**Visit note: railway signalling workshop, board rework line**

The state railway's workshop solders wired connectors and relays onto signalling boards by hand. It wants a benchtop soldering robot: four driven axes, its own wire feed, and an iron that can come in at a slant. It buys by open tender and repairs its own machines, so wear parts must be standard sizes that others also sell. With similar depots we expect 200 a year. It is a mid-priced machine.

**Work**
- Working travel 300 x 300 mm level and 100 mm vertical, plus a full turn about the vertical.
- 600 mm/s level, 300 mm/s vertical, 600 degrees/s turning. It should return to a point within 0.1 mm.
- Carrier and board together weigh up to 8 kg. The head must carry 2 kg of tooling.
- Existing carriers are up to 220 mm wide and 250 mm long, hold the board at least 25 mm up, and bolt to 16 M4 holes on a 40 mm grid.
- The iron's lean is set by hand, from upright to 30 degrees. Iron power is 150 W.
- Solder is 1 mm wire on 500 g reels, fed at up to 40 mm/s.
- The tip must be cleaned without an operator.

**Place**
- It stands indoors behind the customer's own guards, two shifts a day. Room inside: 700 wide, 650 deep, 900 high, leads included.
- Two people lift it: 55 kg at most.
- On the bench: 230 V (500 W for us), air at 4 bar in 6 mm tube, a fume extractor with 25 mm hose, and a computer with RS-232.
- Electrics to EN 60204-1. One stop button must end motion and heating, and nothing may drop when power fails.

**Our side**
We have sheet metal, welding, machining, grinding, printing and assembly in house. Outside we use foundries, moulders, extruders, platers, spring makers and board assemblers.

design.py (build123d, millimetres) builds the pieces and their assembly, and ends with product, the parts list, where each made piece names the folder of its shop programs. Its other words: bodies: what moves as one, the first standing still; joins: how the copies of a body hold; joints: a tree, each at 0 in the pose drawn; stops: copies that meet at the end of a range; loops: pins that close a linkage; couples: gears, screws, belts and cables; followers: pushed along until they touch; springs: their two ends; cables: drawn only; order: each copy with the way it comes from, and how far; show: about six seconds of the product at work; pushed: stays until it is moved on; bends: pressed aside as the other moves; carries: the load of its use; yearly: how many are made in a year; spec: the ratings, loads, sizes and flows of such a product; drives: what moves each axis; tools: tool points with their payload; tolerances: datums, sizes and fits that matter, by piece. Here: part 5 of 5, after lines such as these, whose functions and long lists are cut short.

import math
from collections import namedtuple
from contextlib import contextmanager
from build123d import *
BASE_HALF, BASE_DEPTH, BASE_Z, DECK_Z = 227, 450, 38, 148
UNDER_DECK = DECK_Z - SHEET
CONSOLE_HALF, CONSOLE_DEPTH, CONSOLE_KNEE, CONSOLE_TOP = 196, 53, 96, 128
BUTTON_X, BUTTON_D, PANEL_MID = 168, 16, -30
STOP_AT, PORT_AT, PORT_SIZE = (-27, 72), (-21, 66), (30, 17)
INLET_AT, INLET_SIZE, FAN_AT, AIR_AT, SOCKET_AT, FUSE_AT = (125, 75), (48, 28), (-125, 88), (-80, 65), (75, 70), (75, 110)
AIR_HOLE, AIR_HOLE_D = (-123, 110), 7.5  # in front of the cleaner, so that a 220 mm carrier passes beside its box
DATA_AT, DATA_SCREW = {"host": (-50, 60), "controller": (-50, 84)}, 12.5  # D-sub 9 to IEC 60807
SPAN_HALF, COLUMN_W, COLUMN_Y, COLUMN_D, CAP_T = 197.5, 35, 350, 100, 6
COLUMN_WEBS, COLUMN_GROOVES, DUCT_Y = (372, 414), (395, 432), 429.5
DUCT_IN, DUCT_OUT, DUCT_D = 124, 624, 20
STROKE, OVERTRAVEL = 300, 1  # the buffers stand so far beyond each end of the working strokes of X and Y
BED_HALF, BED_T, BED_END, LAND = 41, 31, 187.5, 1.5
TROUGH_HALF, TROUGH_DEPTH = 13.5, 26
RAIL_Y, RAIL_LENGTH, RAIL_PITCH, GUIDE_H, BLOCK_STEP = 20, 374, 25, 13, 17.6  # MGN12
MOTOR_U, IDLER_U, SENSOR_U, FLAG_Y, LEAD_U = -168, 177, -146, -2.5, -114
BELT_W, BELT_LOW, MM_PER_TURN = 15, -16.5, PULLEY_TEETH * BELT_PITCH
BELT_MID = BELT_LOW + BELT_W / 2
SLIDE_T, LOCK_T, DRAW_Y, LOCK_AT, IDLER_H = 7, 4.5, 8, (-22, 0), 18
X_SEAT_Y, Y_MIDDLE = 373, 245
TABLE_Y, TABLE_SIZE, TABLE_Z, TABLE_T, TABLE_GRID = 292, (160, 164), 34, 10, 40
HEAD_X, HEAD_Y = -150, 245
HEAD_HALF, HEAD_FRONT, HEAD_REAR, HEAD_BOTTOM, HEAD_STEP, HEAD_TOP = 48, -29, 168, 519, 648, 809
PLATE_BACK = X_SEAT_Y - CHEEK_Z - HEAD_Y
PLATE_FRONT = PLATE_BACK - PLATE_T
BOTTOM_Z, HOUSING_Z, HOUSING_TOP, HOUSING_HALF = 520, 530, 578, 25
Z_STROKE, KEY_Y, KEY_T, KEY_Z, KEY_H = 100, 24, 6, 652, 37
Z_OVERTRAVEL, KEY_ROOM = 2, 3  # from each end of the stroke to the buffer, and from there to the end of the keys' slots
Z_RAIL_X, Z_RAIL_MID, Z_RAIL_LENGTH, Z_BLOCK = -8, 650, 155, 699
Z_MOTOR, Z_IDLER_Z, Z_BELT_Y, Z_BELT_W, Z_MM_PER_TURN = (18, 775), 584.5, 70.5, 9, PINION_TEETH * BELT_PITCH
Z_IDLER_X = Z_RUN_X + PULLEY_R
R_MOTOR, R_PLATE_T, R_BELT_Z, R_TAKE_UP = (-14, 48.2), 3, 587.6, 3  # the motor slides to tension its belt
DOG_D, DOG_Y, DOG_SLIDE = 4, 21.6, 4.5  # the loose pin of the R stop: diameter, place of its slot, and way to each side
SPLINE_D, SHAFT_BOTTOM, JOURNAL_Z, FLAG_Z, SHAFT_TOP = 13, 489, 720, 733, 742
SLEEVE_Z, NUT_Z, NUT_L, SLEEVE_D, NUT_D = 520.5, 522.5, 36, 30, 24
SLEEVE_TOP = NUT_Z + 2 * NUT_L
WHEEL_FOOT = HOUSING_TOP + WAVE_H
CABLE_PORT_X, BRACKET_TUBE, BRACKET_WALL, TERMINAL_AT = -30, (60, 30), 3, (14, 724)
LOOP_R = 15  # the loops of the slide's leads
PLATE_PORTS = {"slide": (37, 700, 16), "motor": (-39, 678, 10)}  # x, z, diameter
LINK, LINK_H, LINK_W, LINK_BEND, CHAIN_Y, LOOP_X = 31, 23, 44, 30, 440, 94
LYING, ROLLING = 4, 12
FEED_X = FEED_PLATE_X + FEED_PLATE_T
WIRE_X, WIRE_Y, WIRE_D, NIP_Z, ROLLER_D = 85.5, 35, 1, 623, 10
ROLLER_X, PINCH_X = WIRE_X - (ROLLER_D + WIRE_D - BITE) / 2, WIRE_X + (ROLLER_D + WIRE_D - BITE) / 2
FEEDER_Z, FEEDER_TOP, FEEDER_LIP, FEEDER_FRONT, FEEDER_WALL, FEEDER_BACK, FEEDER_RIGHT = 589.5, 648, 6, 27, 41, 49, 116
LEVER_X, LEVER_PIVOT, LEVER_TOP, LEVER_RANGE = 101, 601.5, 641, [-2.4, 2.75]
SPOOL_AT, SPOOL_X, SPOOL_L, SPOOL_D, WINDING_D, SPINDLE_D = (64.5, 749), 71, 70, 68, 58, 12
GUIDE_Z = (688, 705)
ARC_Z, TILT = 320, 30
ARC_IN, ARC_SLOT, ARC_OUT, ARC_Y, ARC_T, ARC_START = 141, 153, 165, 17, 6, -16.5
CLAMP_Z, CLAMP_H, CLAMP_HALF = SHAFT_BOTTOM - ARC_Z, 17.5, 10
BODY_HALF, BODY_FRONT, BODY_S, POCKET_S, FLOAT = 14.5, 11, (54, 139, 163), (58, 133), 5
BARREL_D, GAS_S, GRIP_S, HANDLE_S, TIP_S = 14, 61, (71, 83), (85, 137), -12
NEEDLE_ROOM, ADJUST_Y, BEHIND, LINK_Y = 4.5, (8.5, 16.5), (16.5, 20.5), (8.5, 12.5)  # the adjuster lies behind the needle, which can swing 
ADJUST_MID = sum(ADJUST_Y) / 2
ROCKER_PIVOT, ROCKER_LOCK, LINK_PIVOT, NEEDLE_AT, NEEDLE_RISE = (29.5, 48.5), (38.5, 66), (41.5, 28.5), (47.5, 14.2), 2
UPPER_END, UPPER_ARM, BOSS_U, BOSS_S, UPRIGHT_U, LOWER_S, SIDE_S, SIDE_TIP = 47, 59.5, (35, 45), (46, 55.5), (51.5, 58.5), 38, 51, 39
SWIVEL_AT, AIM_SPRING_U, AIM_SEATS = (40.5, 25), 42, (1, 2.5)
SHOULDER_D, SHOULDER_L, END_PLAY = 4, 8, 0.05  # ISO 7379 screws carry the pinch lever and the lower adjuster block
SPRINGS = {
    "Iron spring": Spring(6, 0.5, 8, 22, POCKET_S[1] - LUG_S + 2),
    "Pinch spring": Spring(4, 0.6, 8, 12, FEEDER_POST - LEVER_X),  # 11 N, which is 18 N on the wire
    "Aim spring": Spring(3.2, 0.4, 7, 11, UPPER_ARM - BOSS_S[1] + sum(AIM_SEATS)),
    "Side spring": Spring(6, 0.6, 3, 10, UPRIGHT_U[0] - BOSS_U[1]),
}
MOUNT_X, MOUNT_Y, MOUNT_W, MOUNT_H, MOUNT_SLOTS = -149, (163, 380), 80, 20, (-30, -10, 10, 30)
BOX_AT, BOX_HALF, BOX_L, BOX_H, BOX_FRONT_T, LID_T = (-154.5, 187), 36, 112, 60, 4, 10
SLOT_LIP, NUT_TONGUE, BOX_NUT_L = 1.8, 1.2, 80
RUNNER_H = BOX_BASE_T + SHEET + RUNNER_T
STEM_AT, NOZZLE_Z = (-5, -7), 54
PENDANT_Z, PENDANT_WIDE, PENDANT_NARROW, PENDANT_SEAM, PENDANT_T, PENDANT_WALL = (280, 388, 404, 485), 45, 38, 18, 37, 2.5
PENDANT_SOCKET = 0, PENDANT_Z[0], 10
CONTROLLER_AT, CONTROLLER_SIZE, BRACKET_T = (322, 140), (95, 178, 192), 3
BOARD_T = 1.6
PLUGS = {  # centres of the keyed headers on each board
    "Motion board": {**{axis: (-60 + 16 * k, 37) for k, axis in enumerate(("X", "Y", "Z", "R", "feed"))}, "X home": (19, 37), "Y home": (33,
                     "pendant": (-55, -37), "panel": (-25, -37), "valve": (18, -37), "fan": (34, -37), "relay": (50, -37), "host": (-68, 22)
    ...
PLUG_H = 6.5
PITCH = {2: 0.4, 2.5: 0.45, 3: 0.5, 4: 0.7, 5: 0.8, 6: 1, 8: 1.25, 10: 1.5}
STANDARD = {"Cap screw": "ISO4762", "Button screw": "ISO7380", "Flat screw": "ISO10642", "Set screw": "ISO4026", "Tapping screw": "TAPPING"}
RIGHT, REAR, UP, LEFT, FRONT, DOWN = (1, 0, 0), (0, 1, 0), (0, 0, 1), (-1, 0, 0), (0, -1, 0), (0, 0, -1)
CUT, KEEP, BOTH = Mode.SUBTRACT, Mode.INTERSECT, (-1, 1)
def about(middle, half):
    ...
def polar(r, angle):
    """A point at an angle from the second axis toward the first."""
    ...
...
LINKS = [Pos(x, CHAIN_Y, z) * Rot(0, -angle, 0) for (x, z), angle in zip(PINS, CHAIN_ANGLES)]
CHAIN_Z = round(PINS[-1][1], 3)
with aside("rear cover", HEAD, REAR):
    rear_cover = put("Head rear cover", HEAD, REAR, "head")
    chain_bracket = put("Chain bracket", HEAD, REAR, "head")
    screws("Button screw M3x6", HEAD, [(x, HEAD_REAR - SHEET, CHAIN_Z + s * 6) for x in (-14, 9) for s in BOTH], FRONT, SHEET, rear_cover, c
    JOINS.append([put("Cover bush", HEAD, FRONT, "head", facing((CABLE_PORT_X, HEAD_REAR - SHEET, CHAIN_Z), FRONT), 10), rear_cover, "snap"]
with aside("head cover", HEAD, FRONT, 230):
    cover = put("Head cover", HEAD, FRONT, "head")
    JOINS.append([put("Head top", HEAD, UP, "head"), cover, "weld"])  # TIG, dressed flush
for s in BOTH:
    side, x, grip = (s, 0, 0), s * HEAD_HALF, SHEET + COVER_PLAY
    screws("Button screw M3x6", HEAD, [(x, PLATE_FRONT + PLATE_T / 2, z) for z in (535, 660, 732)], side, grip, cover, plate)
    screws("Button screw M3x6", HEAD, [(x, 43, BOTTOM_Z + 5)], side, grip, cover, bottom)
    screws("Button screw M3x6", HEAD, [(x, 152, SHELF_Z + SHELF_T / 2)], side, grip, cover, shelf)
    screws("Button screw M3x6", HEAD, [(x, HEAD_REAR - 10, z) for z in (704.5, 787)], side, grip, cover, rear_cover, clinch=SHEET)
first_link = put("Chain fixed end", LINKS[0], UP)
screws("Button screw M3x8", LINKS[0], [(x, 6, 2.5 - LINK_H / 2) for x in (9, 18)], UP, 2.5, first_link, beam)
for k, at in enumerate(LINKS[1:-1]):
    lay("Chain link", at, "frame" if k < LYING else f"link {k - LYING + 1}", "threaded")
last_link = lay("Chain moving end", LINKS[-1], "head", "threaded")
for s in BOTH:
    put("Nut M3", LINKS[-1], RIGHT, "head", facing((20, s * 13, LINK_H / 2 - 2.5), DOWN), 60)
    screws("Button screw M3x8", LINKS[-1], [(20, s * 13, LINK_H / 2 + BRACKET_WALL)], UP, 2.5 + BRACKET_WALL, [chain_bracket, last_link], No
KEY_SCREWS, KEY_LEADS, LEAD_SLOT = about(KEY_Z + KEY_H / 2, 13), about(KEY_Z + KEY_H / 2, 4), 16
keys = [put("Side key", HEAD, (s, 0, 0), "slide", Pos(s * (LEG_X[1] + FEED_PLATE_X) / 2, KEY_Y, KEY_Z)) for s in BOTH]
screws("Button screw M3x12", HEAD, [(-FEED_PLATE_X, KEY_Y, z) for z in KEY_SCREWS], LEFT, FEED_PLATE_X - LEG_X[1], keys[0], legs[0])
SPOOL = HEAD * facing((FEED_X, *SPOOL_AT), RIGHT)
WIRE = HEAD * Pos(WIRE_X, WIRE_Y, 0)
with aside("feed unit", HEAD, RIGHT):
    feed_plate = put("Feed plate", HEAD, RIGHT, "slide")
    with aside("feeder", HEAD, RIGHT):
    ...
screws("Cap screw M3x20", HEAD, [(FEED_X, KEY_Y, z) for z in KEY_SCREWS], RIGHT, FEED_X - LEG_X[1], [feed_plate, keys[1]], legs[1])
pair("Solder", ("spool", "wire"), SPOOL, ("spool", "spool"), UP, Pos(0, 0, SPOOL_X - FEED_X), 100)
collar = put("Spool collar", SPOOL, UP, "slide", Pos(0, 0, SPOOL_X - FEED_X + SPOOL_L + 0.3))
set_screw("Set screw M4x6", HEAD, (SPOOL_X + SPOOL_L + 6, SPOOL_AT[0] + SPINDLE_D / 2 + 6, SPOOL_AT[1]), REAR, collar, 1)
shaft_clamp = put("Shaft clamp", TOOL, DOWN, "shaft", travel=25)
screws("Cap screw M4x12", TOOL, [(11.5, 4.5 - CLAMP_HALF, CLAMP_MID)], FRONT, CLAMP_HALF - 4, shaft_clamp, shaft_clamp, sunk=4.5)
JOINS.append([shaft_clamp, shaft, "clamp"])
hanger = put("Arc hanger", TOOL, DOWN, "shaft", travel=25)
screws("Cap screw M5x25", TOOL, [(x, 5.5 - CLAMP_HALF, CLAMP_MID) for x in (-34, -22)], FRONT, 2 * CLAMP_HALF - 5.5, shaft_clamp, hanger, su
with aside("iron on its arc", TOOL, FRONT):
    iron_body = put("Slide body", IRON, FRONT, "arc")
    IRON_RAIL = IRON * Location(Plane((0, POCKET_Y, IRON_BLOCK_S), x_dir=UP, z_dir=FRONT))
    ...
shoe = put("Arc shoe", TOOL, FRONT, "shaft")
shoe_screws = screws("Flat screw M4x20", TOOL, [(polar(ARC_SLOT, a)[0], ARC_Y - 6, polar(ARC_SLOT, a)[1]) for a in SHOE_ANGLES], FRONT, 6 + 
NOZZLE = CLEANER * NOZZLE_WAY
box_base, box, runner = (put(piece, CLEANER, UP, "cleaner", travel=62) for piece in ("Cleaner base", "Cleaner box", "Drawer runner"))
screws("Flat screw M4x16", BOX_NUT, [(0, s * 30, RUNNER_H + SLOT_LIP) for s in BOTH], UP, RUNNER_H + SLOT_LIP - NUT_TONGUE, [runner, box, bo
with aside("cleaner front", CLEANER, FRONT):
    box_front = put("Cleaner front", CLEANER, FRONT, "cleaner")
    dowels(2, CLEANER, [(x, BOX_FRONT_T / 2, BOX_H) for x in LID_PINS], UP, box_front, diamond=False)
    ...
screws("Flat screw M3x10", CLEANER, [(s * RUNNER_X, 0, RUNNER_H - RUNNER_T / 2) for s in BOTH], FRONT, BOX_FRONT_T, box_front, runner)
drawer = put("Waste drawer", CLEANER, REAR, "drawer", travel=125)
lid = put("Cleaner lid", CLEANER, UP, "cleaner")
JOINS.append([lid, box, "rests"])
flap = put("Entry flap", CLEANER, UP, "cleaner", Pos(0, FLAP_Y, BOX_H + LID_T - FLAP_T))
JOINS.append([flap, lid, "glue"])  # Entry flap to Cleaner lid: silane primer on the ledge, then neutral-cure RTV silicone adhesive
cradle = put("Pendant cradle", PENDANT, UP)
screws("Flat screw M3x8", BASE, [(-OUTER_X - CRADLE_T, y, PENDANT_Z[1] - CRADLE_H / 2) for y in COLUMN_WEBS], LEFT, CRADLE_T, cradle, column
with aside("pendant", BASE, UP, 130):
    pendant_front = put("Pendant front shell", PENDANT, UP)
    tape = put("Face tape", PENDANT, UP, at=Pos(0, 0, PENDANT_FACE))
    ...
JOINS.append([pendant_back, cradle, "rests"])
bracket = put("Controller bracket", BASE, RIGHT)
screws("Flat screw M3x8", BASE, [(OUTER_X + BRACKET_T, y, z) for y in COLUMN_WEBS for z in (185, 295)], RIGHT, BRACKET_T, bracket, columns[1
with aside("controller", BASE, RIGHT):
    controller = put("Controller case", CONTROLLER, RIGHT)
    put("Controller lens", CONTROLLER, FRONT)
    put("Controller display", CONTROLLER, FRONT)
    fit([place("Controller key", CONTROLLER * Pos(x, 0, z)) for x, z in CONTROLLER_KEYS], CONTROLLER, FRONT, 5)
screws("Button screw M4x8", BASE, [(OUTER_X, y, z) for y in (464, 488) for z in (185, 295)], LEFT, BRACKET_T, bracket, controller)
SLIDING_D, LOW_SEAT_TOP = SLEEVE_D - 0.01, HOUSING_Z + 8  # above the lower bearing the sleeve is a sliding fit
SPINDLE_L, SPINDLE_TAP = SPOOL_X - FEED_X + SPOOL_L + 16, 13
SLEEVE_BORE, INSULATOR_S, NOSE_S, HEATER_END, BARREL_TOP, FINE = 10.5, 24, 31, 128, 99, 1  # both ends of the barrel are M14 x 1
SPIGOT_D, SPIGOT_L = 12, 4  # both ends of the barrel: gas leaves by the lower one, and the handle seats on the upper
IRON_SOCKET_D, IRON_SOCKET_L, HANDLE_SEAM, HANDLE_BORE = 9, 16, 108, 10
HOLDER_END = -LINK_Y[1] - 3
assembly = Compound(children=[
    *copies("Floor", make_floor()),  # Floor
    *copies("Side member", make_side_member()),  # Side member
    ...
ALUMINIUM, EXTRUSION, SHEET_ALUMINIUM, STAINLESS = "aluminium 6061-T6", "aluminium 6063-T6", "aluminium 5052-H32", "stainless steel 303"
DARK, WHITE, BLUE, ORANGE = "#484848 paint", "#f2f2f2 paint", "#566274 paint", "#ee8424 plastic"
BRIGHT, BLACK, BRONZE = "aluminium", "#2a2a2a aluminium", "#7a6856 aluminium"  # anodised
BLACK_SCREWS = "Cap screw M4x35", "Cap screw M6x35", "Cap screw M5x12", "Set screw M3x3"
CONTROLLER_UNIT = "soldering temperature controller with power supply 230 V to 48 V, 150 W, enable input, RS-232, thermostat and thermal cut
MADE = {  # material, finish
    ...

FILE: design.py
    "Axis flag": ("stainless steel 304", "stainless steel"),
    "Saddle": (ALUMINIUM, BRIGHT),
    "X carriage": (ALUMINIUM, BRIGHT),
    "Table": (ALUMINIUM, BRONZE),
    "Y cap": (ALUMINIUM, BRIGHT),
    "Y cover": (EXTRUSION, "#66625f aluminium"),
    "X cover": (EXTRUSION, BRIGHT),
    "Head cover": ("steel DC01", WHITE),
    "Head top": ("steel DC01", WHITE),
    "Head rear cover": ("steel DC01", WHITE),
    "Chain bracket": (EXTRUSION, BLACK),
    "Head plate": (ALUMINIUM, BRIGHT),
    "Head shelf": (ALUMINIUM, BRIGHT),
    "Head bottom": (ALUMINIUM, BRIGHT),
    "R housing": (ALUMINIUM, BRIGHT),
    "Housing spacer": (ALUMINIUM, BRIGHT),
    "R motor plate": ("stainless steel 304", "stainless steel"),
    "Sleeve": ("steel C45", "steel"),
    "Z plate": (ALUMINIUM, BRIGHT),
    "Z flag": ("stainless steel 304", "stainless steel"),
    "Z arm": (ALUMINIUM, BRIGHT),
    "Bearing retainer": ("stainless steel 304", "stainless steel"),
    "Shaft spacer": (STAINLESS, "stainless steel"),
    "R flag": ("stainless steel 304", "stainless steel"),
    "R sensor block": (ALUMINIUM, BRIGHT),
    "Z belt clamp": (ALUMINIUM, BRIGHT),
    "Z stop": (ALUMINIUM, BRIGHT),
    "Z leg": (ALUMINIUM, BRIGHT),
    "Side key": (ALUMINIUM, BRIGHT),
    "Hose bracket": (SHEET_ALUMINIUM, BLACK),
    "Feed plate": (SHEET_ALUMINIUM, BRIGHT),
    "Feeder body": (ALUMINIUM, BRONZE),
    "Pinch lever": (ALUMINIUM, BRONZE),
    "Lever knob": (ALUMINIUM, BRONZE),
    "Inlet guide": (STAINLESS, "stainless steel"),
    "Outlet guide": (STAINLESS, "stainless steel"),
    "Wire guide block": (ALUMINIUM, BRIGHT),
    "Spindle": (STAINLESS, "stainless steel"),
    "Spool collar": (ALUMINIUM, BRIGHT),
    "Shaft clamp": (ALUMINIUM, BRIGHT),
    "Arc hanger": (ALUMINIUM, BRIGHT),
    "Arc plate": (ALUMINIUM, BRIGHT),
    "Arc shoe": (ALUMINIUM, BRIGHT),
    "Slide body": (ALUMINIUM, "#a8a8a8 aluminium"),
    "Iron carrier": (ALUMINIUM, BRIGHT),
    "Iron cap": (ALUMINIUM, BRIGHT),
    "Tip sleeve": (STAINLESS, "stainless steel"),
    "Sleeve nut": (STAINLESS, "stainless steel"),
    "Iron barrel": (STAINLESS, "stainless steel"),
    "Iron handle": (ALUMINIUM, BRIGHT),
    "Gas collar": (ALUMINIUM, BRIGHT),
    "Adjuster ring": (STAINLESS, "stainless steel"),
    "Upper adjuster block": (ALUMINIUM, BRIGHT),
    "Adjuster rocker": (ALUMINIUM, BRIGHT),
    "Lower adjuster block": (ALUMINIUM, BRIGHT),
    "Needle link": (ALUMINIUM, BRIGHT),
    "Needle holder": (STAINLESS, "stainless steel"),
    "Lock knob": (STAINLESS, "stainless steel"),
    "Thumbscrew": (STAINLESS, "stainless steel"),
    "Side thumbscrew": (STAINLESS, "stainless steel"),
    "Cleaner mount": (EXTRUSION, BLACK),
    "Mount stop": (SHEET_ALUMINIUM, DARK),
    "Cleaner base": (SHEET_ALUMINIUM, BLUE),
    "Cleaner box": ("stainless steel 304", "#85878a stainless steel"),
    "Drawer runner": (ALUMINIUM, BRIGHT),
    "Cleaner front": (SHEET_ALUMINIUM, BLUE),
    "Cleaner lid": (ALUMINIUM, BLUE),
    "Entry flap": ("silicone", "#a9adad rubber"),
    "Waste drawer": ("stainless steel 430", "stainless steel"),
    "Nozzle bracket": (ALUMINIUM, BRIGHT),
    "Stem knob": (STAINLESS, "stainless steel"),
    "Nozzle head": (ALUMINIUM, BRIGHT),
    "Air nozzle": (STAINLESS, "stainless steel"),
    "Pendant rear shell": ("PA12", ORANGE),
    "Pendant front shell": ("PA12", ORANGE),
    "Pendant face": ("acrylic", "#ddd8c8 plastic"),
    "Pendant display frame": ("acrylic", "black plastic"),
    "Pendant key frame": ("acrylic", "black plastic"),
    "Pendant cradle": (ALUMINIUM, DARK),
    "Controller bracket": (SHEET_ALUMINIUM, DARK),
    "Motion board": ("FR4", "green plastic"),
    "Head board": ("FR4", "green plastic"),
    "Panel board": ("FR4", "green plastic"),
    "Pendant board": ("FR4", "green plastic"),
    **dict.fromkeys(SPRINGS, ("stainless steel 304", "stainless steel")),
    "Face tape": ("foam", "#ddd8c8 rubber"),
}

STOCK_PARTS = {
    "Foot nut": "ISO4032 M10",
    "Nut M3": "ISO4032 M3",
    "Nut M4": "ISO4032 M4",
    "Clinch nut M3": "CLINCH M3",
    "Clinch nut M4": "CLINCH M4",
    "Standoff M3x6": "STANDOFF M3x6",
    "Standoff M3x10": "STANDOFF M3x10",
    "Nozzle stem": "ISO2338 5x40",
    "Stop pin": "ISO2338 4x8",
    "Magnet": "MAGNET 6x3",
    "Dowel 2": "ISO2338 2x10",
    "Dowel 3": "ISO2338 3x10",
    "Dowel 4": "ISO2338 4x10",
    "Washer": "ISO7089 M4",
    "Idler clip": "DIN6799 3.2",
    "Buffer": "FOOT 8x3",
    "Idler bearing outer ring": "BEARING 685",
    "Idler bearing inner ring": "BEARING 685",
    "Top bearing outer ring": "BEARING 6900",
    "Top bearing inner ring": "BEARING 6900",
    "Pinch bearing outer ring": "BEARING 623",
    "Pinch bearing inner ring": "BEARING 623",
    **{piece: f"{STANDARD[kind]} {size}" + " with nylon patch" * (piece in SHORT_GRIP) for piece in PLACES for kind, _, size in [piece.rpartition(" ")] if kind in STANDARD},
}

UNITS = {  # name, material, finish, grams
    "Shaft nut": ("self-locking bearing nut M10 x 0.75", "steel", "steel", 6),
    "Shoulder screw": ("shoulder screw ISO 7379, 4 x 8, M3", "steel", "blackened steel", 2),
    "Diamond pin 3": ("hardened and ground diamond locating pin 3 x 10, straight, press-fit shank s6", "steel", "steel", 0.4),
    "Diamond pin 4": ("hardened and ground diamond locating pin 4 x 10, straight, press-fit shank s6", "steel", "steel", 0.8),
    "Socket nut": ("panel nut M8 x 0.5", "brass", "nickel", 0.8),
    "Button nut": ("panel nut M16 x 1", "brass", "nickel", 2),
    "Board spacer": ("nylon spacer 3.2 x 6 x 5", "PA6", "white plastic", 0.1),
    "T-nut": ("T-slot nut M4, slot 6", "steel", "zinc steel", 2),
    "Double T-nut": ("T-slot nut 80 long with two M4, slot 6", "steel", "zinc steel", 20),
    "Nut key": ("parallel key DIN 6885 B 3 x 3 x 16", "steel", "steel", 1.1),
    "Toothed washer": ("toothed lock washer DIN 6798 A 4.3", "spring steel", "zinc steel", 0.1),
    "Wave washer": ("wave spring washer 30.2 x 34 x 0.5, three waves, 2.7 high when free", "spring steel", "blackened steel", 0.8),
    "Axis buffer": ("polyurethane buffer block 25 x 8 x 5, 95 Shore A", "TPU", "black rubber", 1.2),
    "Duct bush": ("sleeved grommet for a 20 hole, 24 long", "rubber", "black rubber", 2.5),
    "Cover bush": ("sleeved grommet for a 20 hole, 4.5 long", "rubber", "black rubber", 0.9),
    "Slide grommet": ("grommet for a 16 hole in a 10 wall", "rubber", "black rubber", 1),
    "Motor grommet": ("grommet for a 10 hole in a 10 wall", "rubber", "black rubber", 0.6),
    "Deck grommet": ("grommet for a 7.5 hole", "rubber", "black rubber", 0.1),
    "Sleeve bearing outer ring": ("ball bearing 6806-ZZ, 30 x 42 x 7", "steel", "steel", 16),
    "Sleeve bearing inner ring": ("ball bearing 6806-ZZ, 30 x 42 x 7", "steel", "steel", 10),
    "Rail": ("linear guide MGN12C", "steel", "steel", 243),
    "Z rail": ("linear guide MGN12H", "steel", "steel", 101),
    "Z guide block": ("linear guide MGN12H", "steel", "steel", 54),
    "Guide block": ("linear guide MGN12C", "steel", "steel", 34),
    "Iron guide rail": ("linear guide MGN9C", "steel", "steel", 19),
    "Iron guide block": ("linear guide MGN9C", "steel", "steel", 16),
    "Spline shaft": ("ball spline 13, hollow, with two nuts", "steel", "steel", 205),
    "Spline nut": ("ball spline 13, hollow, with two nuts", "steel", "steel", 70),
    "Axis motor stator": ("stepper motor NEMA 23 x 76, 24 V, 3 A, 2 N m", "steel", "black paint", 1050),
    "Axis motor rotor": ("stepper motor NEMA 23 x 76, 24 V, 3 A, 2 N m", "steel", "steel", 15),
    "Z motor stator": ("stepper motor NEMA 23 x 45, 24 V, 2 A, 0.9 N m, with power-off brake", "steel", "black paint", 780),
    "Z motor rotor": ("stepper motor NEMA 23 x 45, 24 V, 2 A, 0.9 N m, with power-off brake", "steel", "steel", 9),
    "R motor stator": ("stepper motor NEMA 17 x 40, 24 V, 1.5 A, 0.4 N m", "steel", "black paint", 280),
    "R motor rotor": ("stepper motor NEMA 17 x 40, 24 V, 1.5 A, 0.4 N m", "steel", "steel", 5),
    "Feed motor stator": ("stepper motor NEMA 17 x 34, 24 V, 1.2 A, 0.25 N m", "steel", "black paint", 220),
    "Feed motor rotor": ("stepper motor NEMA 17 x 34, 24 V, 1.2 A, 0.25 N m", "steel", "steel", 5),
    "Feed roller": ("knurled feed wheel 10 x 12.5, bore 5, tapped M3", "stainless steel 420", "stainless steel", 5.6),
    "Axis pulley": ("timing pulley 3GT, 20 teeth, 15 wide, bore 8", "aluminium", "aluminium", 12),
    "Idler": ("toothed idler pulley 3GT, 20 teeth, 15 wide, bore 11", "aluminium", "aluminium", 9),
    "Z pulley": ("timing pulley 3GT, 16 teeth, 9 wide, bore 6.35", "aluminium", "aluminium", 8),
    "R motor pulley": ("timing pulley 3GT, 16 teeth, 6 wide, bore 5", "aluminium", "aluminium", 5),
    "Sleeve pulley": ("timing pulley 3GT, 48 teeth, 6 wide, tapped M30 x 1", "aluminium", "aluminium", 36),
    "Axis belt": ("timing belt 750-3GT-15", "rubber", "black rubber", 28),
    "Z belt": ("timing belt 435-3GT-9", "rubber", "black rubber", 10),
    "R belt": ("timing belt 201-3GT-6", "rubber", "black rubber", 3),
    "Home sensor": ("slotted optical sensor, 24 V, NPN", "PC", "black plastic", 2),
    "Chain fixed end": ("drag chain 18 x 36, pitch 31", "PA6", "#353535 plastic", 10),
    "Chain link": ("drag chain 18 x 36, pitch 31", "PA6", "#353535 plastic", 10),
    "Chain moving end": ("drag chain 18 x 36, pitch 31", "PA6", "#353535 plastic", 10),
    "Hose elbow": ("segmented antistatic fume hose, bore 30, with flanged elbow", "acetal (POM)", "black plastic", 20),
    "Hose segment": ("segmented antistatic fume hose, bore 30, with flanged elbow", "acetal (POM)", "black plastic", 14),
    "Hose mouth": ("segmented antistatic fume hose, bore 30, with flanged elbow", "acetal (POM)", "black plastic", 6),
    "Solder spool": ("reel of 1 mm solder wire, 500 g", "PS", "#128a40 plastic", 50),
    "Solder wire": ("reel of 1 mm solder wire, 500 g", "tin", "stainless steel", 450),
    "Wire sensor": ("inductive ring sensor for wire, 24 V", "aluminium", "aluminium", 5),
    "Soldering tip": ("soldering tip, 1.5 cone on a 9 shank: copper under 0.3 of iron, chromed, with a tinned point", "copper", "chrome", 10),
    "Heater": ("plug-in high-frequency heater cartridge 48 V 150 W with thermocouple", "stainless steel 304", "stainless steel", 3.3),
    "Cartridge stem": ("plug-in high-frequency heater cartridge 48 V 150 W with thermocouple", "stainless steel 304", "stainless steel", 5.2),
    "Iron socket": ("keyed push-pull socket M9 for the heater cartridge, 5 pins, 6 A", "brass", "chrome", 5),
    "Heater terminal": ("plug-in terminal block, 5 poles, 8 A", "PA6", "green plastic", 7),
    "Heater insulator": ("steatite bush 6.2 x 9 x 7", "ceramic", "white plastic", 0.6),
    "Gas fitting": ("push-in fitting M3 for nitrogen, capped", "brass", "nickel", 3),
    "Feed needle": ("solder feed needle for 1 mm wire, M3 at its tail", "stainless steel 304", "stainless steel", 6),
    "Tube fitting": ("lined solder feed tube 3.5 x 450 with crimped ends", "stainless steel 304", "stainless steel", 3.5),
    "Tube ferrule": ("lined solder feed tube 3.5 x 450 with crimped ends", "stainless steel 304", "stainless steel", 2),
    "Hot label": ("hot-surface label 10 x 16 with waiting time, heat-resistant polyester, self-adhesive", "PET", "yellow plastic", 0.05),
    "Nozzle fitting": ("push-in fitting M5 for 4 mm tube", "brass", "nickel", 3),
    "Nozzle plug": ("blanking plug M5", "brass", "nickel", 1.4),
    "Mount end cap": ("end cap for 20 x 80 profile", "PA6", "#252525 plastic", 6),
    "Levelling foot": ("levelling foot 55, stud M10", "PA6", "black plastic", 90),
    "Start button": ("metal push button 16 mm, 24 V", "stainless steel 304", "stainless steel", 20),
    "Stop button": ("emergency stop button 16 mm, two NC contacts, 24 V", "PC", "#d81a1a plastic", 20),
    "Pendant port": ("recessed panel socket M8, 4 pins", "ABS", "#d6d6d6 plastic", 6),
    "Panel display": ("colour display module 2.6 inch, 5 V", "glass", "#e4eefa plastic", 20),
    "Panel key mat": ("silicone key mat, 20 keys", "silicone", "#c4c4c4 plastic", 22),
    "Pendant display": ("graphic display module 128 x 64, 5 V", "glass", "#0a10f0 plastic", 35),
    "Pendant key mat": ("silicone key mat, 32 keys", "silicone", "#bcbcbc plastic", 45),
    "Axis driver": ("stepper driver 24 V, 4.2 A, with alarm output", "aluminium", "black paint", 280),
    "Small driver": ("stepper driver 24 V, 2.2 A, with alarm output", "aluminium", "black paint", 110),
    "Power supply": ("enclosed power supply 230 V to 24 V, 350 W", "aluminium", "aluminium", 760),
    "Safety relay": ("safety relay 24 V, 16 A, three force-guided contacts", "PC", "yellow plastic", 110),
    "Air valve": ("solenoid valve 3/2, 24 V 2.5 W, 8 bar", "aluminium", "aluminium", 70),
    "Mains inlet": ("mains inlet IEC C14 with switch, 4 A fuse and filter, 230 V", "PA6", "black plastic", 70),
    "Fan": ("fan 60 x 15, 24 V 2 W", "PA6", "black plastic", 30),
    "Air inlet": ("bulkhead push-in fitting for 6 mm tube", "brass", "nickel", 28),
    "Heater socket": ("circular panel socket GX16, 7 pins, 5 A", "zinc", "nickel", 16),
    "Data socket": ("panel socket D-sub 9 with M3 inserts, for RS-232", "steel", "nickel", 7),
    "Fuse holder": ("panel fuse holder with 10 A fuse 6.3 x 32, 24 V", "PA6", "black plastic", 12),
    "Pendant socket": ("panel socket M8, 4 pins, for the teaching lead", "brass", "nickel", 3),
    "Earth lug": ("ring terminal M4 for the earth wire", "brass", "tin", 0.4),
    "Motor plug housing": ("plug housing for motor and sensor leads, 8 poles", "PA6", "#d2d2d2 plastic", 35),
    "Controller case": (CONTROLLER_UNIT, "steel", "#4c4c4c paint", 2300),
    "Controller lens": (CONTROLLER_UNIT, "PC", "#2e2e2e plastic", 2),
    "Controller display": (CONTROLLER_UNIT, "glass", "#dde7ee plastic", 4),
    "Controller key": (CONTROLLER_UNIT, "PC", "#3c3c3c plastic", 0.5),
}

# Threads about a piece's own z axis: male, diameter, pitch, from, to. Tapped holes are listed by themselves.
AXIAL_THREADS = {
    "Sleeve": [(True, SLEEVE_D, 1, SLEEVE_TOP, WHEEL_FOOT - 0.5)],
    "Sleeve pulley": [(False, SLEEVE_D, 1, WHEEL_FOOT - R_BELT_Z, SLEEVE_TOP - R_BELT_Z)],
    "Spline shaft": [(True, 10, 0.75, SHAFT_TOP, FLAG_Z)],
    "Iron barrel": [(True, BARREL_D, FINE, NOSE_S + SPIGOT_L, NOSE_S + 11.5), (True, BARREL_D, FINE, BARREL_TOP - SPIGOT_L, HANDLE_S[0] - 0.5)],
    "Sleeve nut": [(False, BARREL_D, FINE, 41, 29.5)],
    "Iron handle": [(False, BARREL_D, FINE, HANDLE_S[0], BARREL_TOP - 2), (False, IRON_SOCKET_D, 0.5, HANDLE_S[1], HANDLE_S[1] - 10.5)],
    "Iron socket": [(True, IRON_SOCKET_D, 0.5, -8, 0)],
    "Shoulder screw": [(True, 3, 0.5, -7, 0)],
    "Spindle": [(False, 6, 1, 0, SPINDLE_TAP)],
    "Lever knob": [(True, 3, 0.5, -6, -0.9)],
    "Lock knob": [(True, 3, 0.5, -12, -6)],
    "Thumbscrew": [(True, 3, 0.5, 0, 8)],
    "Side thumbscrew": [(True, 3, 0.5, 0, 9)],
    "Stem knob": [(True, 3, 0.5, 0, 4.5)],
    "Needle holder": [(True, 3, 0.5, HOLDER_END, HOLDER_END + 5)],
    "Gas fitting": [(True, 3, 0.5, -3, 0)],
    "Nozzle fitting": [(True, 5, 0.8, -3, 0)],
    "Nozzle plug": [(True, 5, 0.8, -3, 0)],
    "Feed needle": [(True, 3, 0.5, 12, 4.5)],
    "Tube fitting": [(False, 3, 0.5, 5, 12)],
    "Levelling foot": [(True, 10, 1.5, BASE_Z + 16, 27)],
    "Button nut": [(False, BUTTON_D, 1, 0, 3)],
    **{piece: [(True, BUTTON_D, 1, -9, 0)] for piece in ("Start button", "Stop button", "Air inlet", "Heater socket", "Fuse holder")},
    "Shaft nut": [(False, 10, 0.75, 0, 5.2)],
    "Pendant socket": [(True, 8, 0.5, -10, 0)],
    "Socket nut": [(False, 8, 0.5, 0, 2.5)],
}


def threads(piece):
    axial = [{"male": male, "d": d, "pitch": pitch, "from": [0, 0, a], "to": [0, 0, b]} for male, d, pitch, a, b in AXIAL_THREADS.get(piece, [])]
    tapped = [{"male": False, "d": h.d, "pitch": PITCH[h.d], "from": list(h.at), "to": list(h.at - h.way * h.depth)} for h in DRILLING.get(piece, (None, []))[1] if h.kind == "tapped"]
    return {"threads": axial + tapped} if axial + tapped else {}


# ---------------------------------------------------------------- motion


def joint(name, kind, on, moves, frame, at, axis, **more):
    return {"name": name, "type": kind, "on": on, "moves": moves, "at": point(frame, at), "axis": heading(frame, axis), **more}


def spring(copy, first, second):
    return {"copy": copy, "from": [first, point(where(copy), (0, 0, 0))], "to": [second, point(where(copy), (0, 0, SPRINGS[copy.rsplit("-", 1)[0]].fitted))]}


def chain_hinge(k):
    bend = CHAIN_ANGLES[LYING + k] - CHAIN_ANGLES[LYING + k - 1]
    return joint(f"chain {k}", "hinge", f"link {k - 1}" if k > 1 else "frame", f"link {k}", LINKS[LYING + k], (0, 0, 0), FRONT, range=[-bend, 38 - bend], limp=True)


def head_at(x):
    """X, with the chain's hinges as it rolls: one link lies down and one bends down from the upper run for each two pitches."""
    rolled, loop = x / (2 * LINK), 180 // LINK_BEND
    share = lambda k: min(max(rolled - k, 0), 1)
    return {"X": x, **{f"chain {k + 1}": LINK_BEND * (share(k - loop) if k >= loop else -share(k)) for k in range(ROLLING) if k not in (loop - 1, loop)}}


def solder_joint(feed):
    return [{"move": {"Z": -98}, "seconds": 0.5}, {"move": {"feed": feed}, "seconds": 0.4}, {"move": {"Z": -60}, "seconds": 0.3}]


REACH = STROKE / 2 + OVERTRAVEL
Y_RANGE, X_RANGE, Z_RANGE = list(about(Y_MIDDLE - TABLE_Y, REACH)), list(about(-HEAD_X, REACH)), [-Z_STROKE - Z_OVERTRAVEL, Z_OVERTRAVEL]
CLEANER_RANGE = [y + BOX_NUT_L / 2 - BOX_NUT.position.Y for y in MOUNT_Y]
NEEDLE_RANGE, LINK_RANGE, NEEDLE_ASIDE = [-291, 12.4], [-86.2, 124], -152
AIM_SWING, SIDE_SWING, AIM_TURNS, SIDE_TURNS = 2.1, 2.4, 440, 270
# By hand, before a job: the link is swung up, so that the needle comes down on the tip at 30 degrees and all else stands 10 above it; the cleaner's slit goes under the tip.
SET_UP = [{"link": 60, "needle": -95}, {"link": 124, "needle": -165}, {"needle": NEEDLE_ASIDE, "cleaner": 18}]

# ---------------------------------------------------------------- cables and hoses

CABLES = []


def on(body, frame, *corners):
    return [(body, Vector(point(frame, corner))) for corner in corners]


def run(d, corners, start=True, end=True):
    """The points of a cable that is laid from corner to corner, with bends of a little over three diameters."""
    spots = [spot for body, spot in corners]
    ways = [(b - a).normalized() for a, b in zip(spots, spots[1:])]
    points = [(corners[0][0], spots[0], ways[0])] if start else []
    for k in range(1, len(spots) - 1):
        room = [(spots[k] - spots[i]).length * (0.95 if i in (0, len(spots) - 1) else 0.48) for i in (k - 1, k + 1)]
        reach = min(max(3.5 * d * math.tan(math.radians(ways[k - 1].get_angle(ways[k]) / 2)), d), *room)
        points += [(corners[k][0], spots[k] - ways[k - 1] * reach, ways[k - 1]), (corners[k][0], spots[k] + ways[k] * reach, ways[k])]
    points += [(corners[-1][0], spots[-1], ways[-1])] if end else []
    return [[body, point(BASE, spot), heading(BASE, way)] for body, spot, way in points]


def cable(d, *runs, finish="black rubber"):
    """One or more runs; between two of them the cable hangs free."""
    CABLES.append({"d": d, "finish": finish, "through": [spot for corners in runs for spot in run(d, corners)]})


def base(*corners):
    return on("frame", BASE, *corners)


def from_plug(board, name, rise):
    """Out of a plug, square to its board; a negative rise leaves by the underside."""
    body, frame = body_of(f"{board}-1"), where(f"{board}-1")
    top = BOARD_T + PLUG_H if rise > 0 else -PLUG_H
    return on(body, frame, (*PLUGS[board][name], top), (*PLUGS[board][name], top + rise))


TERMINALS = {axis: (x + 3, BASE_Z + height) for axis, x, height in zip(("X", "Y", "Z", "R", "feed"), DRIVER_XS + SMALL_DRIVER_XS, (75, 75, 75, 55, 55))}
SUPPLY_ROW, LANE_X = (SUPPLY_AT[1] + 101, BASE_Z + 16), -46.5


def from_driver(axis, y, rise=16):
    x, z = TERMINALS[axis]
    return base((x, DRIVER_Y + y, z), (x, DRIVER_Y + y, z + rise))


def from_supply(x, rise):
    return base((x, *SUPPLY_ROW), (x, SUPPLY_ROW[0], SUPPLY_ROW[1] + rise))


def into_column(lane):
    """A place in the bundle that passes the side member and rises in the left column: side and height off its middle, and its corners."""
    side, high = polar(5.3, 60 * lane) if lane else (0, 0)
    y, z = DUCT_Y + side, DUCT_IN + high
    return side, high, base((-150 + 2 * side, y, z), (high - SPAN_HALF - 18.5, y, z))


def to_head(lane):
    """Up the column, along the beam, through the chain and its bracket into the head."""
    side, high, corners = into_column(lane)
    y, x = DUCT_Y + side, -100 - high
    corners += base((high - SPAN_HALF - 18.5, y, DUCT_OUT - high), (x + 2 * high, y, DUCT_OUT - high), (x + 2 * high, y, PINS[0][1] - high))
    for k in range(0, len(LINKS) - 1):
        bend = math.radians(CHAIN_ANGLES[k + 1] - CHAIN_ANGLES[k]) / 2
        if k == 0 or k >= LYING:
            corners += on(f"link {k - LYING}" if k > LYING else "frame", LINKS[k], (LINK + 0.8 * high * math.tan(bend), side * min(k, 1) + (y - CHAIN_Y) * (k == 0), -0.8 * high))
    x, z = CABLE_PORT_X - side, CHAIN_Z + high
    return corners + on("head", HEAD, (x, CHAIN_Y - HEAD_Y + side, z), (x, 146 - high, z), (x, 146 - high, CHAIN_Z - 40))


def to_slide(offset, z):
    """Through the head plate and down to the bottom of a loop at z, which hangs free and sinks half as far as the slide."""
    x, y, port = PLATE_PORTS["slide"][0] + offset[0], PLATE_FRONT - 13 - offset[1], PLATE_PORTS["slide"][1] + offset[1]
    return on("head", HEAD, (x, PLATE_BACK + 14, port), (x, y, port), (x, y, z), (x, y - LOOP_R, z))


def home_lead(frame):
    return on("frame", frame, (SENSOR_U + 12, FLAG_Y, 2.5 - TROUGH_DEPTH), (LEAD_U, FLAG_Y, 2.5 - TROUGH_DEPTH))

# mains and the 24 V rails
cable(6, base((INLET_AT[0], 412, 78)) + from_supply(INLET_AT[0], 24)[::-1])
cable(2.5, base((143, 412, 84), (143, 398, 84), (EARTH_AT[0] + 4, 398, EARTH_AT[1]), (EARTH_AT[0] + 4, BACK_IN - 1, EARTH_AT[1])), finish="#7fae2a rubber")
cable(2.5, from_supply(140, 20) + base((EARTH_AT[0] - 10, 385, 74), (EARTH_AT[0] - 4, 420, EARTH_AT[1]), (EARTH_AT[0] - 4, BACK_IN - 1, EARTH_AT[1])), finish="#7fae2a rubber")
cable(2.5, base((INLET_AT[0] + 18, 412, 68), (FLOOR_EARTH[0] + 4, FLOOR_EARTH[1], 68), (FLOOR_EARTH[0] + 4, FLOOR_EARTH[1], BASE_Z + 1.5)), finish="#7fae2a rubber")
cable(2.5, base((FLOOR_EARTH[0], FLOOR_EARTH[1] + 4, BASE_Z + 1.5), (FLOOR_EARTH[0], FLOOR_EARTH[1] + 5, 52), (158, FRAME_EARTH[0] + 4, FRAME_EARTH[1]), (BAY_HALF - 1.5, FRAME_EARTH[0] + 4, FRAME_EARTH[1])), finish="#7fae2a rubber")
cable(2.5, base((EARTH_AT[0], BACK_IN - 1, EARTH_AT[1] + 4), (EARTH_AT[0], 410, 128), (DECK_EARTH[0] + 4, DECK_EARTH[1], 128), (DECK_EARTH[0] + 4, DECK_EARTH[1], UNDER_DECK - 1.5)), finish="#7fae2a rubber")
cable(5, from_supply(70, 22) + base(*((FUSE_AT[0] - 4, y, FUSE_AT[1]) for y in (385, BASE_DEPTH - 30))), finish="red rubber")
cable(5, base(*((FUSE_AT[0] + 4, y, FUSE_AT[1]) for y in (BASE_DEPTH - 30, 390)), (80, 348, 78), (80, RELAY_AT[1] + 12, 78)), finish="red rubber")
cable(4, from_supply(90, 18) + base((90, 122, 72), (10, 90, 72)) + from_plug("Motion board", "power", 18)[::-1], finish="red rubber")
cable(4, base((45, RELAY_AT[1] + 12, 55), (45, 100, 55), (34, 135, 55), (34, DRIVER_Y + 8, 55), (42, DRIVER_Y + 8, 109)) + from_driver("feed", 8)[::-1], finish="red rubber")
for a, b, y in (("feed", "R", 15), ("Z", "Y", 15), ("Y", "X", 8)):
    cable(3, from_driver(a, y, 12) + from_driver(b, y, 12)[::-1], finish="red rubber")
cable(3, from_driver("R", 8, 11) + base((LANE_X, DRIVER_Y + 8, 104), (LANE_X, DRIVER_Y + 8, 126)) + from_driver("Z", 8, 13)[::-1], finish="red rubber")

# controls
cable(4, base((CONSOLE_HALF - 28, *STOP_AT), (90, *STOP_AT), (90, RELAY_AT[1] - 12, STOP_AT[1])))
cable(2.5, base((SOCKET_AT[0] + 4, BASE_DEPTH - 14, SOCKET_AT[1] - 4), (SOCKET_AT[0] + 4, 410, SOCKET_AT[1] - 4), (43, 365, 48), (43, RELAY_AT[1] + 12, 48)))
cable(3, base((RELAY_AT[0] - 32, RELAY_AT[1] - 5, 66), (0, RELAY_AT[1] - 5, 66)) + from_plug("Motion board", "relay", 12)[::-1])
cable(4, from_plug("Panel board", "link", -26) + base((-60, 0, 80)) + from_plug("Motion board", "panel", 22)[::-1])
cable(4, base((16 - CONSOLE_HALF, *PORT_AT), (-140, PORT_AT[0], 69)) + from_plug("Motion board", "pendant", 15)[::-1])
for s, (name, (x, z)) in zip(BOTH, DATA_AT.items()):
    lane = LANE_X + 2 * s
    cable(3, base((x, BACK_IN - 9, z), (x, 415, z), (lane, 355, 50), (lane, 160, 50), (lane - 4, 132 + 2 * s, 68)) + from_plug("Motion board", name, 14)[::-1], finish="#8a8a8a rubber")
cable(4.5, on("frame", CONTROLLER, (47.5, CONTROLLER_SIZE[1] + 6, 80), (47.5, CONTROLLER_SIZE[1] + 35, 80)) + base((230, 545, DATA_AT["controller"][1]), (DATA_AT["controller"][0], 500, DATA_AT["controller"][1]), (DATA_AT["controller"][0], BACK_IN + 6, DATA_AT["controller"][1])))
for s, side in zip(BOTH, ("left", "right")):
    cable(2.5, on("frame", PANEL, (s * BUTTON_X, PANEL_MID, -25), (s * BUTTON_X, PANEL_MID, -34), (s * 140, PANEL_MID - 12, -27)) + from_plug("Panel board", f"{side} start", -13)[::-1])
cable(2.5, on("frame", PENDANT, (0, PENDANT_Z[0] + 10, PENDANT_SOCKET[2]), (0, 330, PENDANT_SOCKET[2])) + from_plug("Pendant board", "link", -10)[::-1])
for k, axis in enumerate(TERMINALS):
    x, z = TERMINALS[axis]
    cable(3, from_plug("Motion board", axis, 14) + base((x, 138, 68), (x, 138, z + 12)) + from_driver(axis, -20, 12)[::-1], finish="#8a8a8a rubber")
cable(2.5, from_plug("Motion board", "valve", 22) + base((LANE_X - 2, 140, 76), (LANE_X - 2, 330, 76), (VALVE_AT[0] + 5, 345, 76), (VALVE_AT[0] + 5, VALVE_AT[1] - 10, 76)))
cable(2.5, from_plug("Motion board", "fan", 26) + base((LANE_X + 2, 140, 80), (LANE_X + 2, 395, 80), (FAN_AT[0] + 28, 410, FAN_AT[1]), (FAN_AT[0] + 28, BACK_IN - 15, FAN_AT[1])))

# Y and X
cable(5, from_driver("Y", 40, 26) + base((-107, 355, 139), (-62, 355, 100), (10, 355, 100), (10, Y_MIDDLE - MOTOR_U - 28.2, 100)))
cable(2, home_lead(Y_AXIS) + base((FLAG_Y, Y_MIDDLE - LEAD_U, 109), (-20, 348, 109), (LANE_X, 348, 109), (LANE_X, 348, 62), (LANE_X, 137, 62)) + from_plug("Motion board", "Y home", 9)[::-1])
for d, lane, lead in ((4.5, 6, from_driver("X", 40)), (2.5, 1, from_plug("Motion board", "X home", 30) + base((-128, 146, 83), (-128, 146, 128)))):
    side, high, corners = into_column(lane)
    top = corners[-1][1].X, DUCT_Y + side, JUNCTION.position.Z + side - 2
    cable(d, lead + corners + base(top, (JUNCTION.position.X + 2 - side, COLUMN_BACK + 5, top[2])))
cable(4.5, on("frame", JUNCTION, (15, 48, 0), (40, 48, 0), (40, 30, 0)))
cable(2, home_lead(X_AXIS) + on("frame", X_AXIS, (LEAD_U, FLAG_Y, -BED_T - 98)) + on("frame", JUNCTION, (40, 52, -8), (15, 52, -8)))

# through the chain to the head board, and from there to the head's motors and sensors
cable(4.5, from_driver("Z", 40) + base((-75, 360, 129), (-120, 400, 129)) + to_head(5) + from_plug("Head board", "Z in", 20)[::-1])
cable(4, from_driver("R", 26) + base((-28, 275, 109), (-62, 275, 109), (-62, 300, 123), (-68, 362, 123), (-116, 404, 123)) + to_head(4) + from_plug("Head board", "R in", 20)[::-1])
cable(4, from_driver("feed", 26) + base((6, 285, 109), (-54, 285, 109), (-54, 305, 123), (-61, 364, 123), (-112, 408, 123)) + to_head(0) + from_plug("Head board", "feed in", 20)[::-1])
cable(4, from_plug("Motion board", "head", 16) + base((-88, 147, 72), (-88, 147, 135), (-88, 356, 135), (-124, 396, 135)) + to_head(3) + from_plug("Head board", "signals", 20)[::-1])
cable(4.5, from_plug("Head board", "Z motor", 40)[:1] + on("head", HEAD, (21, PLATE_BACK + 33, Z_MOTOR[1] - 28.2)))
PORT_X, PORT_Z = PLATE_PORTS["motor"][:2]
cable(3, from_plug("Head board", "R motor", 12) + on("head", HEAD, (PORT_X - 1.5, PLATE_BACK + 8, PORT_Z), (PORT_X - 1.5, 79, PORT_Z), (-41, 81, 580), (-28, 83, 550), (-28, R_MOTOR[1] + 21, 550)))
cable(2, from_plug("Head board", "Z home", 10) + on("head", HEAD, (PORT_X + 2, PLATE_BACK + 6, PORT_Z + 1), (PORT_X + 2, 83, PORT_Z + 1), (Z_FLAG_X - 3, 83, Z_BLOCK - 3.5)))
cable(2, from_plug("Head board", "R home", 30) + to_slide((-3.5, 2), 652), on("slide", HEAD, (24, 44, 715), (24, 44, 752), (0, 26, 752), (0, 26, FLAG_Z + 5.75)))
cable(3, from_plug("Head board", "feed motor", 22) + to_slide((3, -3), 585),
      on("slide", HEAD, (27, 48, 650), (27, 48, KEY_LEADS[0]), (27, KEY_Y, KEY_LEADS[0]), (FEED_X + 10, KEY_Y, KEY_LEADS[0]), (FEED_X + 10, 55, KEY_LEADS[0]), (ROLLER_X, FEEDER_BACK + 28, KEY_LEADS[0]), (ROLLER_X, FEEDER_BACK + 28, NIP_Z + 25)))
cable(2, from_plug("Head board", "wire", 24) + to_slide((-2.5, -3), 595),
      on("slide", HEAD, (28, 53, 655), (28, 53, KEY_LEADS[1]), (28, KEY_Y, KEY_LEADS[1]), (FEED_X + 7, KEY_Y, KEY_LEADS[1]), (FEED_X + 7, WIRE_Y + 22, GUIDE_Z[0] - 6.5), (WIRE_X + 3, WIRE_Y + 22, GUIDE_Z[0] - 6.5), (WIRE_X + 3, WIRE_Y + 11, GUIDE_Z[0] - 6.5)))

# heater: from the controller to the base and through the chain to a terminal in the head. The iron's own lead plugs into the handle; its bare ends go up the hollow shaft to that terminal
cable(6, on("frame", CONTROLLER, (30, CONTROLLER_SIZE[1] + 6, 40), (30, CONTROLLER_SIZE[1] + 30, 40)) + base((230, 530, SOCKET_AT[1]), (SOCKET_AT[0], 490, SOCKET_AT[1]), (SOCKET_AT[0], BASE_DEPTH + 12, SOCKET_AT[1])))
cable(3.5, base((SOCKET_AT[0], BASE_DEPTH - 14, SOCKET_AT[1]), (SOCKET_AT[0], 370, SOCKET_AT[1]), (-48, 370, 92), (-60, 412, 110), (-100, 424, 121)) + to_head(2)
      + on("head", TERMINAL, (-6, 0, 34), (-6, 0, 12)), finish="#e6e6e6 rubber")
cable(3.5, on("head", TERMINAL, (6, 0, 12), (6, 0, 34), (25.5, 21, 34)) + to_slide((2.5, 3), 648),
      on("slide", HEAD, (34, 44, 720), (34, 44, 765), (0, 0, 765), (0, 0, SHAFT_TOP)),
      on("shaft", TOOL, (0, 0, CLAMP_Z + 20), (0, 0, ARC_OUT - 8), (30, 0, ARC_OUT - 9)) + on("iron", IRON, (0, 0, HANDLE_S[1] + 20), (0, 0, HANDLE_S[1] - 6)), finish="#e6e6e6 rubber")

# air for the cleaner
cable(6, base((AIR_AT[0], BASE_DEPTH - 14, AIR_AT[1]), (AIR_AT[0], VALVE_AT[1] + 10, AIR_AT[1])), finish="#566274 rubber")
cable(4, base((-98, VALVE_AT[1], BASE_Z + 50), (-98, VALVE_AT[1], 130), (-98, 200, 130), (*AIR_HOLE, 130), (*AIR_HOLE, 212))
      + on("cleaner", CLEANER, (AIR_HOLE[0] - BOX_AT[0], STEM_AT[1], NOZZLE_Z), (STEM_AT[0] + 10, STEM_AT[1], NOZZLE_Z)), finish="#566274 rubber")

# solder wire, and the tube that takes it to the needle
cable(WIRE_D, on("slide", WIRE, (0, 0.4, SPOOL_AT[1]), (0, 0, GUIDE_Z[1] + 5), (0, 0, NIP_Z - 16)), finish="stainless steel")
cable(WIRE_D, on("needle", NEEDLE, (0, 0, 30), (0, 0, -48.5)), finish="stainless steel")
# The tube is 450 long: it bows forward, clear of the tool, and so has the slack for R to turn half round either way.
FEED_TUBE = [("slide", WIRE, (0, 0, NIP_Z - 16), DOWN), ("slide", WIRE, (0, 0, FEEDER_Z - 9), DOWN), ("slide", HEAD, (61, -112, 458), (0.1, 0, -1)),
             ("needle", HEAD, (107, -10, 343), (0.05, 0.4, -0.9)), ("needle", NEEDLE, (0, 0, 34), DOWN), ("needle", NEEDLE, (0, 0, 20), DOWN)]
CABLES.append({"d": 3.5, "finish": "white plastic", "through": [[body, point(frame, at), heading(frame, way)] for body, frame, at, way in FEED_TUBE]})

product = {
    "name": "Four-axis benchtop soldering robot",
    "yearly": 200,
    "pieces": {
        **{piece: {"folder": piece.lower().replace(" ", "_"), "material": material, "finish": finish, **threads(piece)} for piece, (material, finish) in MADE.items()},
        **{piece: {"bought": name, **({"finish": "stainless steel"} if "screw" in piece and piece not in BLACK_SCREWS else {})} for piece, name in STOCK_PARTS.items()},
        **{piece: {"bought": name, "material": material, "finish": finish, "grams": grams, **threads(piece)} for piece, (name, material, finish, grams) in UNITS.items()},
    },
    "bodies": BODIES,
    "joins": JOINS,
    "joints": [
        joint("Y", "slide", "frame", "table", TABLE, (0, RAIL_Y, 5), LEFT, range=Y_RANGE),
        joint("X", "slide", "frame", "head", X_AXIS, (HEAD_X, RAIL_Y, 5), RIGHT, range=X_RANGE),
        joint("Z", "slide", "head", "slide", ON_PLATE, (-Z_BLOCK, Z_RAIL_X, 5), LEFT, range=Z_RANGE),
        joint("R", "hinge", "head", "sleeve", HEAD, (0, 0, HOUSING_Z + 3.5), UP, range=[-180, 180]),
        joint("spline", "slide", "sleeve", "shaft", HEAD, (0, 0, NUT_Z + NUT_L), UP, range=Z_RANGE),
        joint("R stop", "slide", "head", "R dog", HEAD, (0, DOG_Y, HOUSING_TOP + R_PLATE_T / 2), RIGHT, range=[-DOG_SLIDE, DOG_SLIDE]),
        joint("tilt", "hinge", "shaft", "arc", TOOL, (0, ARC_Y + ARC_T / 2, 0), REAR, range=[-TILT, 0], holds_by=[shoe, arc]),
        joint("float", "slide", "arc", "iron", IRON_RAIL, (0, 0, 4), RIGHT, range=[0, FLOAT]),
        joint("aim screw", "screw", "iron", "aim screw", AIM_SCREW, (0, 0, 4), UP, pitch=PITCH[3], range=[-AIM_TURNS, AIM_TURNS]),
        joint("aim", "hinge", "iron", "rocker", IRON, (ROCKER_PIVOT[0], ADJUST_MID, ROCKER_PIVOT[1]), REAR, range=[-AIM_SWING, AIM_SWING]),

        joint("side screw", "screw", "rocker", "side screw", IRON, (SIDE_TIP + 3, ADJUST_MID, SIDE_S), RIGHT, pitch=PITCH[3], range=[-SIDE_TURNS, SIDE_TURNS]),
        joint("side", "hinge", "rocker", "swivel", IRON, (*SWIVEL_AT, BOSS_S[0] + SHOULDER_L / 2), UP, range=[-SIDE_SWING, SIDE_SWING]),
        joint("link", "hinge", "swivel", "link", IRON, (LINK_PIVOT[0], sum(LINK_Y) / 2, LINK_PIVOT[1]), REAR, range=LINK_RANGE, after={"needle": NEEDLE_ASIDE}, holds_by=[link, lower]),
        joint("needle", "hinge", "link", "needle", NEEDLE, (0, sum(LINK_Y) / 2, 0), REAR, range=NEEDLE_RANGE, holds_by=[holder, link]),
        joint("feed", "hinge", "slide", "feed roller", FEED_DRIVE, (0, 0, 0), DOWN),
        joint("pinch lever", "hinge", "slide", "lever", HEAD, (LEVER_X, FEEDER_WALL - SHOULDER_L / 2, LEVER_PIVOT), REAR, range=LEVER_RANGE, holds_by="load"),
        joint("pinch", "hinge", "lever", "pinch roller", PINCH, (0, 0, 2), UP),
        joint("spool", "hinge", "slide", "spool", SPOOL, (0, 0, SPOOL_X - FEED_X + SPOOL_L / 2), UP),
        *(joint(f"{name} {wheel}", "hinge", "frame", f"{name} {wheel}", frame, (u, 0, z), UP) for name, frame in (("Y", Y_AXIS), ("X", X_AXIS))
          for wheel, u, z in (("rotor", MOTOR_U, -BED_T), ("idler", IDLER_U, BELT_MID))),
        joint("Z rotor", "hinge", "head", "Z rotor", Z_DRIVE, (0, 0, 0), UP),
        joint("Z idler", "hinge", "head", "Z idler", ON_PLATE, (-Z_IDLER_Z, Z_IDLER_X, SLIDE_T + 10), UP),
        joint("R rotor", "hinge", "head", "R rotor", HEAD, (*R_MOTOR, HOUSING_TOP), UP),
        joint("cleaner", "slide", "frame", "cleaner", CLEANER, (0, BOX_L / 2, 0), REAR, range=CLEANER_RANGE, comes_out=True, holds_by=[box_base, mount]),
        joint("drawer", "slide", "cleaner", "drawer", CLEANER, (0, BOX_L / 2, RUNNER_H), REAR, range=[0, BOX_L], comes_out=True, holds_by=[magnet, drawer]),
        *(chain_hinge(k) for k in range(1, ROLLING + 1)),
    ],
    "stops": [
        *({"joint": name, "at": at, "between": [unit["carriage"], stop]} for name, unit, ends in (("Y", y_unit, Y_RANGE[::-1]), ("X", x_unit, X_RANGE)) for at, stop in zip(ends, unit["stops"])),
        {"joint": "Z", "at": Z_RANGE[1], "between": [arm, z_high_buffer]},
        {"joint": "Z", "at": Z_RANGE[0], "between": [z_plate, z_low_buffer]},
        {"joint": "tilt", "at": 0, "between": [arc, shoe_screws[0]]},
        {"joint": "tilt", "at": -TILT, "between": [iron_body, hanger]},
        *({"joint": "R stop", "at": s * DOG_SLIDE, "between": [dog, motor_plate]} for s in BOTH),
        {"joint": "pinch lever", "at": LEVER_RANGE[0], "between": [pinch_ring, roller]},
        {"joint": "pinch lever", "at": LEVER_RANGE[1], "between": [lever_knob, feeder]},
        {"joint": "link", "at": LINK_RANGE[0], "between": [link, lower]},
        {"joint": "needle", "at": NEEDLE_RANGE[1], "between": [needle, tip_sleeve]},
        {"joint": "cleaner", "at": CLEANER_RANGE[0], "between": [box_nut, mount_cap]},
        {"joint": "float", "at": 0, "between": [carrier, iron_body]},
        {"joint": "float", "at": FLOAT, "between": [carrier, iron_body]},
    ],
    "loops": [
        {"between": ["shaft", "slide"], "at": point(HEAD, (0, 0, JOURNAL_Z + 3)), "axis": UP},
        {"between": [f"link {ROLLING}", "head"], "at": point(LINKS[LYING + ROLLING + 1], (0, 0, 0)), "axis": REAR},
    ],
    "couples": [
        {"follows": "Y rotor", "drive": "Y", "ratio": 360 / MM_PER_TURN, "between": [y_unit["pulley"], y_unit["clamp"]], "belt": "Axis belt-1"},
        {"follows": "X rotor", "drive": "X", "ratio": -360 / MM_PER_TURN, "between": [x_unit["pulley"], x_unit["clamp"]], "belt": "Axis belt-2"},
        {"follows": "Z rotor", "drive": "Z", "ratio": -360 / Z_MM_PER_TURN, "between": [z_pulley, z_clamp], "belt": "Z belt-1"},
        {"follows": "Y idler", "drive": "Y rotor", "between": ["Idler-1", y_unit["pulley"]], "belt": "Axis belt-1"},
        {"follows": "X idler", "drive": "X rotor", "between": ["Idler-2", x_unit["pulley"]], "belt": "Axis belt-2"},
        {"follows": "Z idler", "drive": "Z rotor", "between": ["Idler-3", z_pulley], "belt": "Z belt-1"},
        {"follows": "R rotor", "drive": "R", "between": [r_pinion, r_wheel], "belt": "R belt-1"},
    ],
    "followers": [
        {"joint": "aim", "between": [rocker_knobs[1], aim_screw], "toward": 1},
        {"joint": "side", "between": [lower, side_screw], "toward": 1},
        {"joint": "R stop", "between": [dog, striker], "pushed": True},
    ],
    "bends": [[flap, copy] for copy in (tip, tip_sleeve, needle)],
    "springs": [
        spring("Iron spring-1", "iron", "arc"),
        spring("Pinch spring-1", "lever", "slide"),
        spring("Aim spring-1", "rocker", "iron"),
        spring("Side spring-1", "rocker", "swivel"),
    ],
    "drives": [  # peak: the motor's holding torque; rated: what is left of it at half speed
        {"joint": "Y", "by": y_unit["motor"], "rated": 125, "peak": 200, "speed": 600},
        {"joint": "X", "by": x_unit["motor"], "rated": 125, "peak": 200, "speed": 600},
        {"joint": "Z", "by": z_motor, "rated": 85, "peak": 117, "speed": 300, "brake": True},
        {"joint": "R", "by": r_motor, "rated": 0.8, "peak": 1.2, "speed": 600},
        {"joint": "feed", "by": feed_motor, "rated": 0.15, "peak": 0.25, "speed": 570},
    ],
    "tools": [{"on": "Soldering tip-1", "at": point(IRON, (0, 0, TIP_S)), "payload_kg": 2}, {"on": table, "at": point(TABLE, (0, 0, TABLE_Z + TABLE_T)), "payload_kg": 8}],
    "carries": [{"on": [table], "newtons": 80}],
    "tolerances": {"Sleeve": {"general": "ISO 2768-mK", "datums": [[0, SLEEVE_D / 2 + 1, HOUSING_Z], [0, SLEEVE_D / 2, HOUSING_Z + 3.5]],
                              "features": [{"at": [0, SLIDING_D / 2, HOUSING_TOP - 3.5], "size": "h7"}]}},  # the upper bearing's seat
    # Rails: 230 V, 4 A from the fused and switched inlet to the supply; rear panel, floor, frame and deck each have an earth wire on a screw of their own.
    # 24 V, 14.6 A from the supply: straight to the motion board (fused 2 A), and through a 10 A fuse and the safety relay to the five drivers (7 A at most, wires of 0.75 mm2 or more).
    # 5 V, 1 A from the motion board to the panel and the pendant.
    # The relay's coil is fed from behind the 10 A fuse, through the stop button's two contacts, so a blown fuse is a stop too. The relay's first contact feeds the drivers; its second is the return of the Z brake and the air valve,
    # and tells the board; its third enables the temperature controller through two pins of the heater socket. So the button stops all, whatever the program does.
    # Motors: X and Y 3 A and Z 2 A on 4.2 A drivers, R 1.5 A and feed 1.2 A on 2.2 A drivers; each driver has a step, direction, enable and alarm lead to the board, which closes the brake on an alarm.
    # Y has its own lead; X goes up the left column to its plug housing; Z, R and feed go on through the chain to the head board, and from there to the motors.
    # The head's signal cable carries 24 V, the Z brake (0.3 A, switched on the motion board), the Z and R home sensors and the wire sensor; X and Y home have their own leads.
    # Fan 0.1 A and air valve 0.1 A hang on the motion board. The iron's 48 V, 150 W, its thermocouple and the tip's earth come from the temperature controller, which has its own mains socket.
    # Two RS-232 sockets in the rear panel hang on the motion board: one for a computer, and one over which the temperature controller reports ready, its alarms and its feed keys.
    "cables": CABLES,

    "order": with_hardware(OPEN_STEPS[0]),
    "show": [
        *({"move": step, "seconds": 0.2} for step in SET_UP),
        {"move": {"R": -90}, "seconds": 0.3},
        {"move": {"Z": -83}, "seconds": 0.4},
        {"move": {"Z": 0}, "seconds": 0.4},
        {"move": {**head_at(2 * LINK), "Y": -30, "R": -45}, "seconds": 0.25, "steady": True},
        {"move": {**head_at(4 * LINK), "R": 0}, "seconds": 0.25, "steady": True},
        *solder_joint(180),
        {"move": {**head_at(6 * LINK), "Y": -95, "R": -180}, "seconds": 0.4},
        {"move": {"Z": -98}, "seconds": 0.2},
        {"move": {"Y": 5, "feed": 600}, "seconds": 0.8},
        {"move": {"Z": -60}, "seconds": 0.2},
        {"move": {**head_at(8 * LINK), "R": -90}, "seconds": 0.2, "steady": True},
        {"move": {**head_at(STROKE), "Y": -150, "Z": 0, "R": 30}, "seconds": 0.4, "steady": True},
        *({"move": head_at(k * LINK), "seconds": 0.15, "steady": True} for k in (8, 6, 4, 2, 0)),
        {"move": {**SET_UP[1], "Y": 0, "R": 0, "cleaner": 0}, "seconds": 0.3},
        *({"move": step, "seconds": 0.15} for step in (SET_UP[0], {"link": 0, "needle": 0})),
    ],
    "spec": {
        "grams": 47000,
        "size": [612, 559, HEAD_TOP],
        "volts": 230,
        "watts": 500,
        "hot": {"Heater-1": 380, "Heater insulator-1": 250, "Cartridge stem-1": 85, "Heater terminal-1": 45},  # only the first makes heat; the others are estimated means
        "flows": [{"of": "air", "bar": 4, "in": point(CLEANER, (STEM_AT[0] + 8, STEM_AT[1], NOZZLE_Z)), "out": point(NOZZLE, (0, 12, 0)), "bore": 1.5}],
    },
}
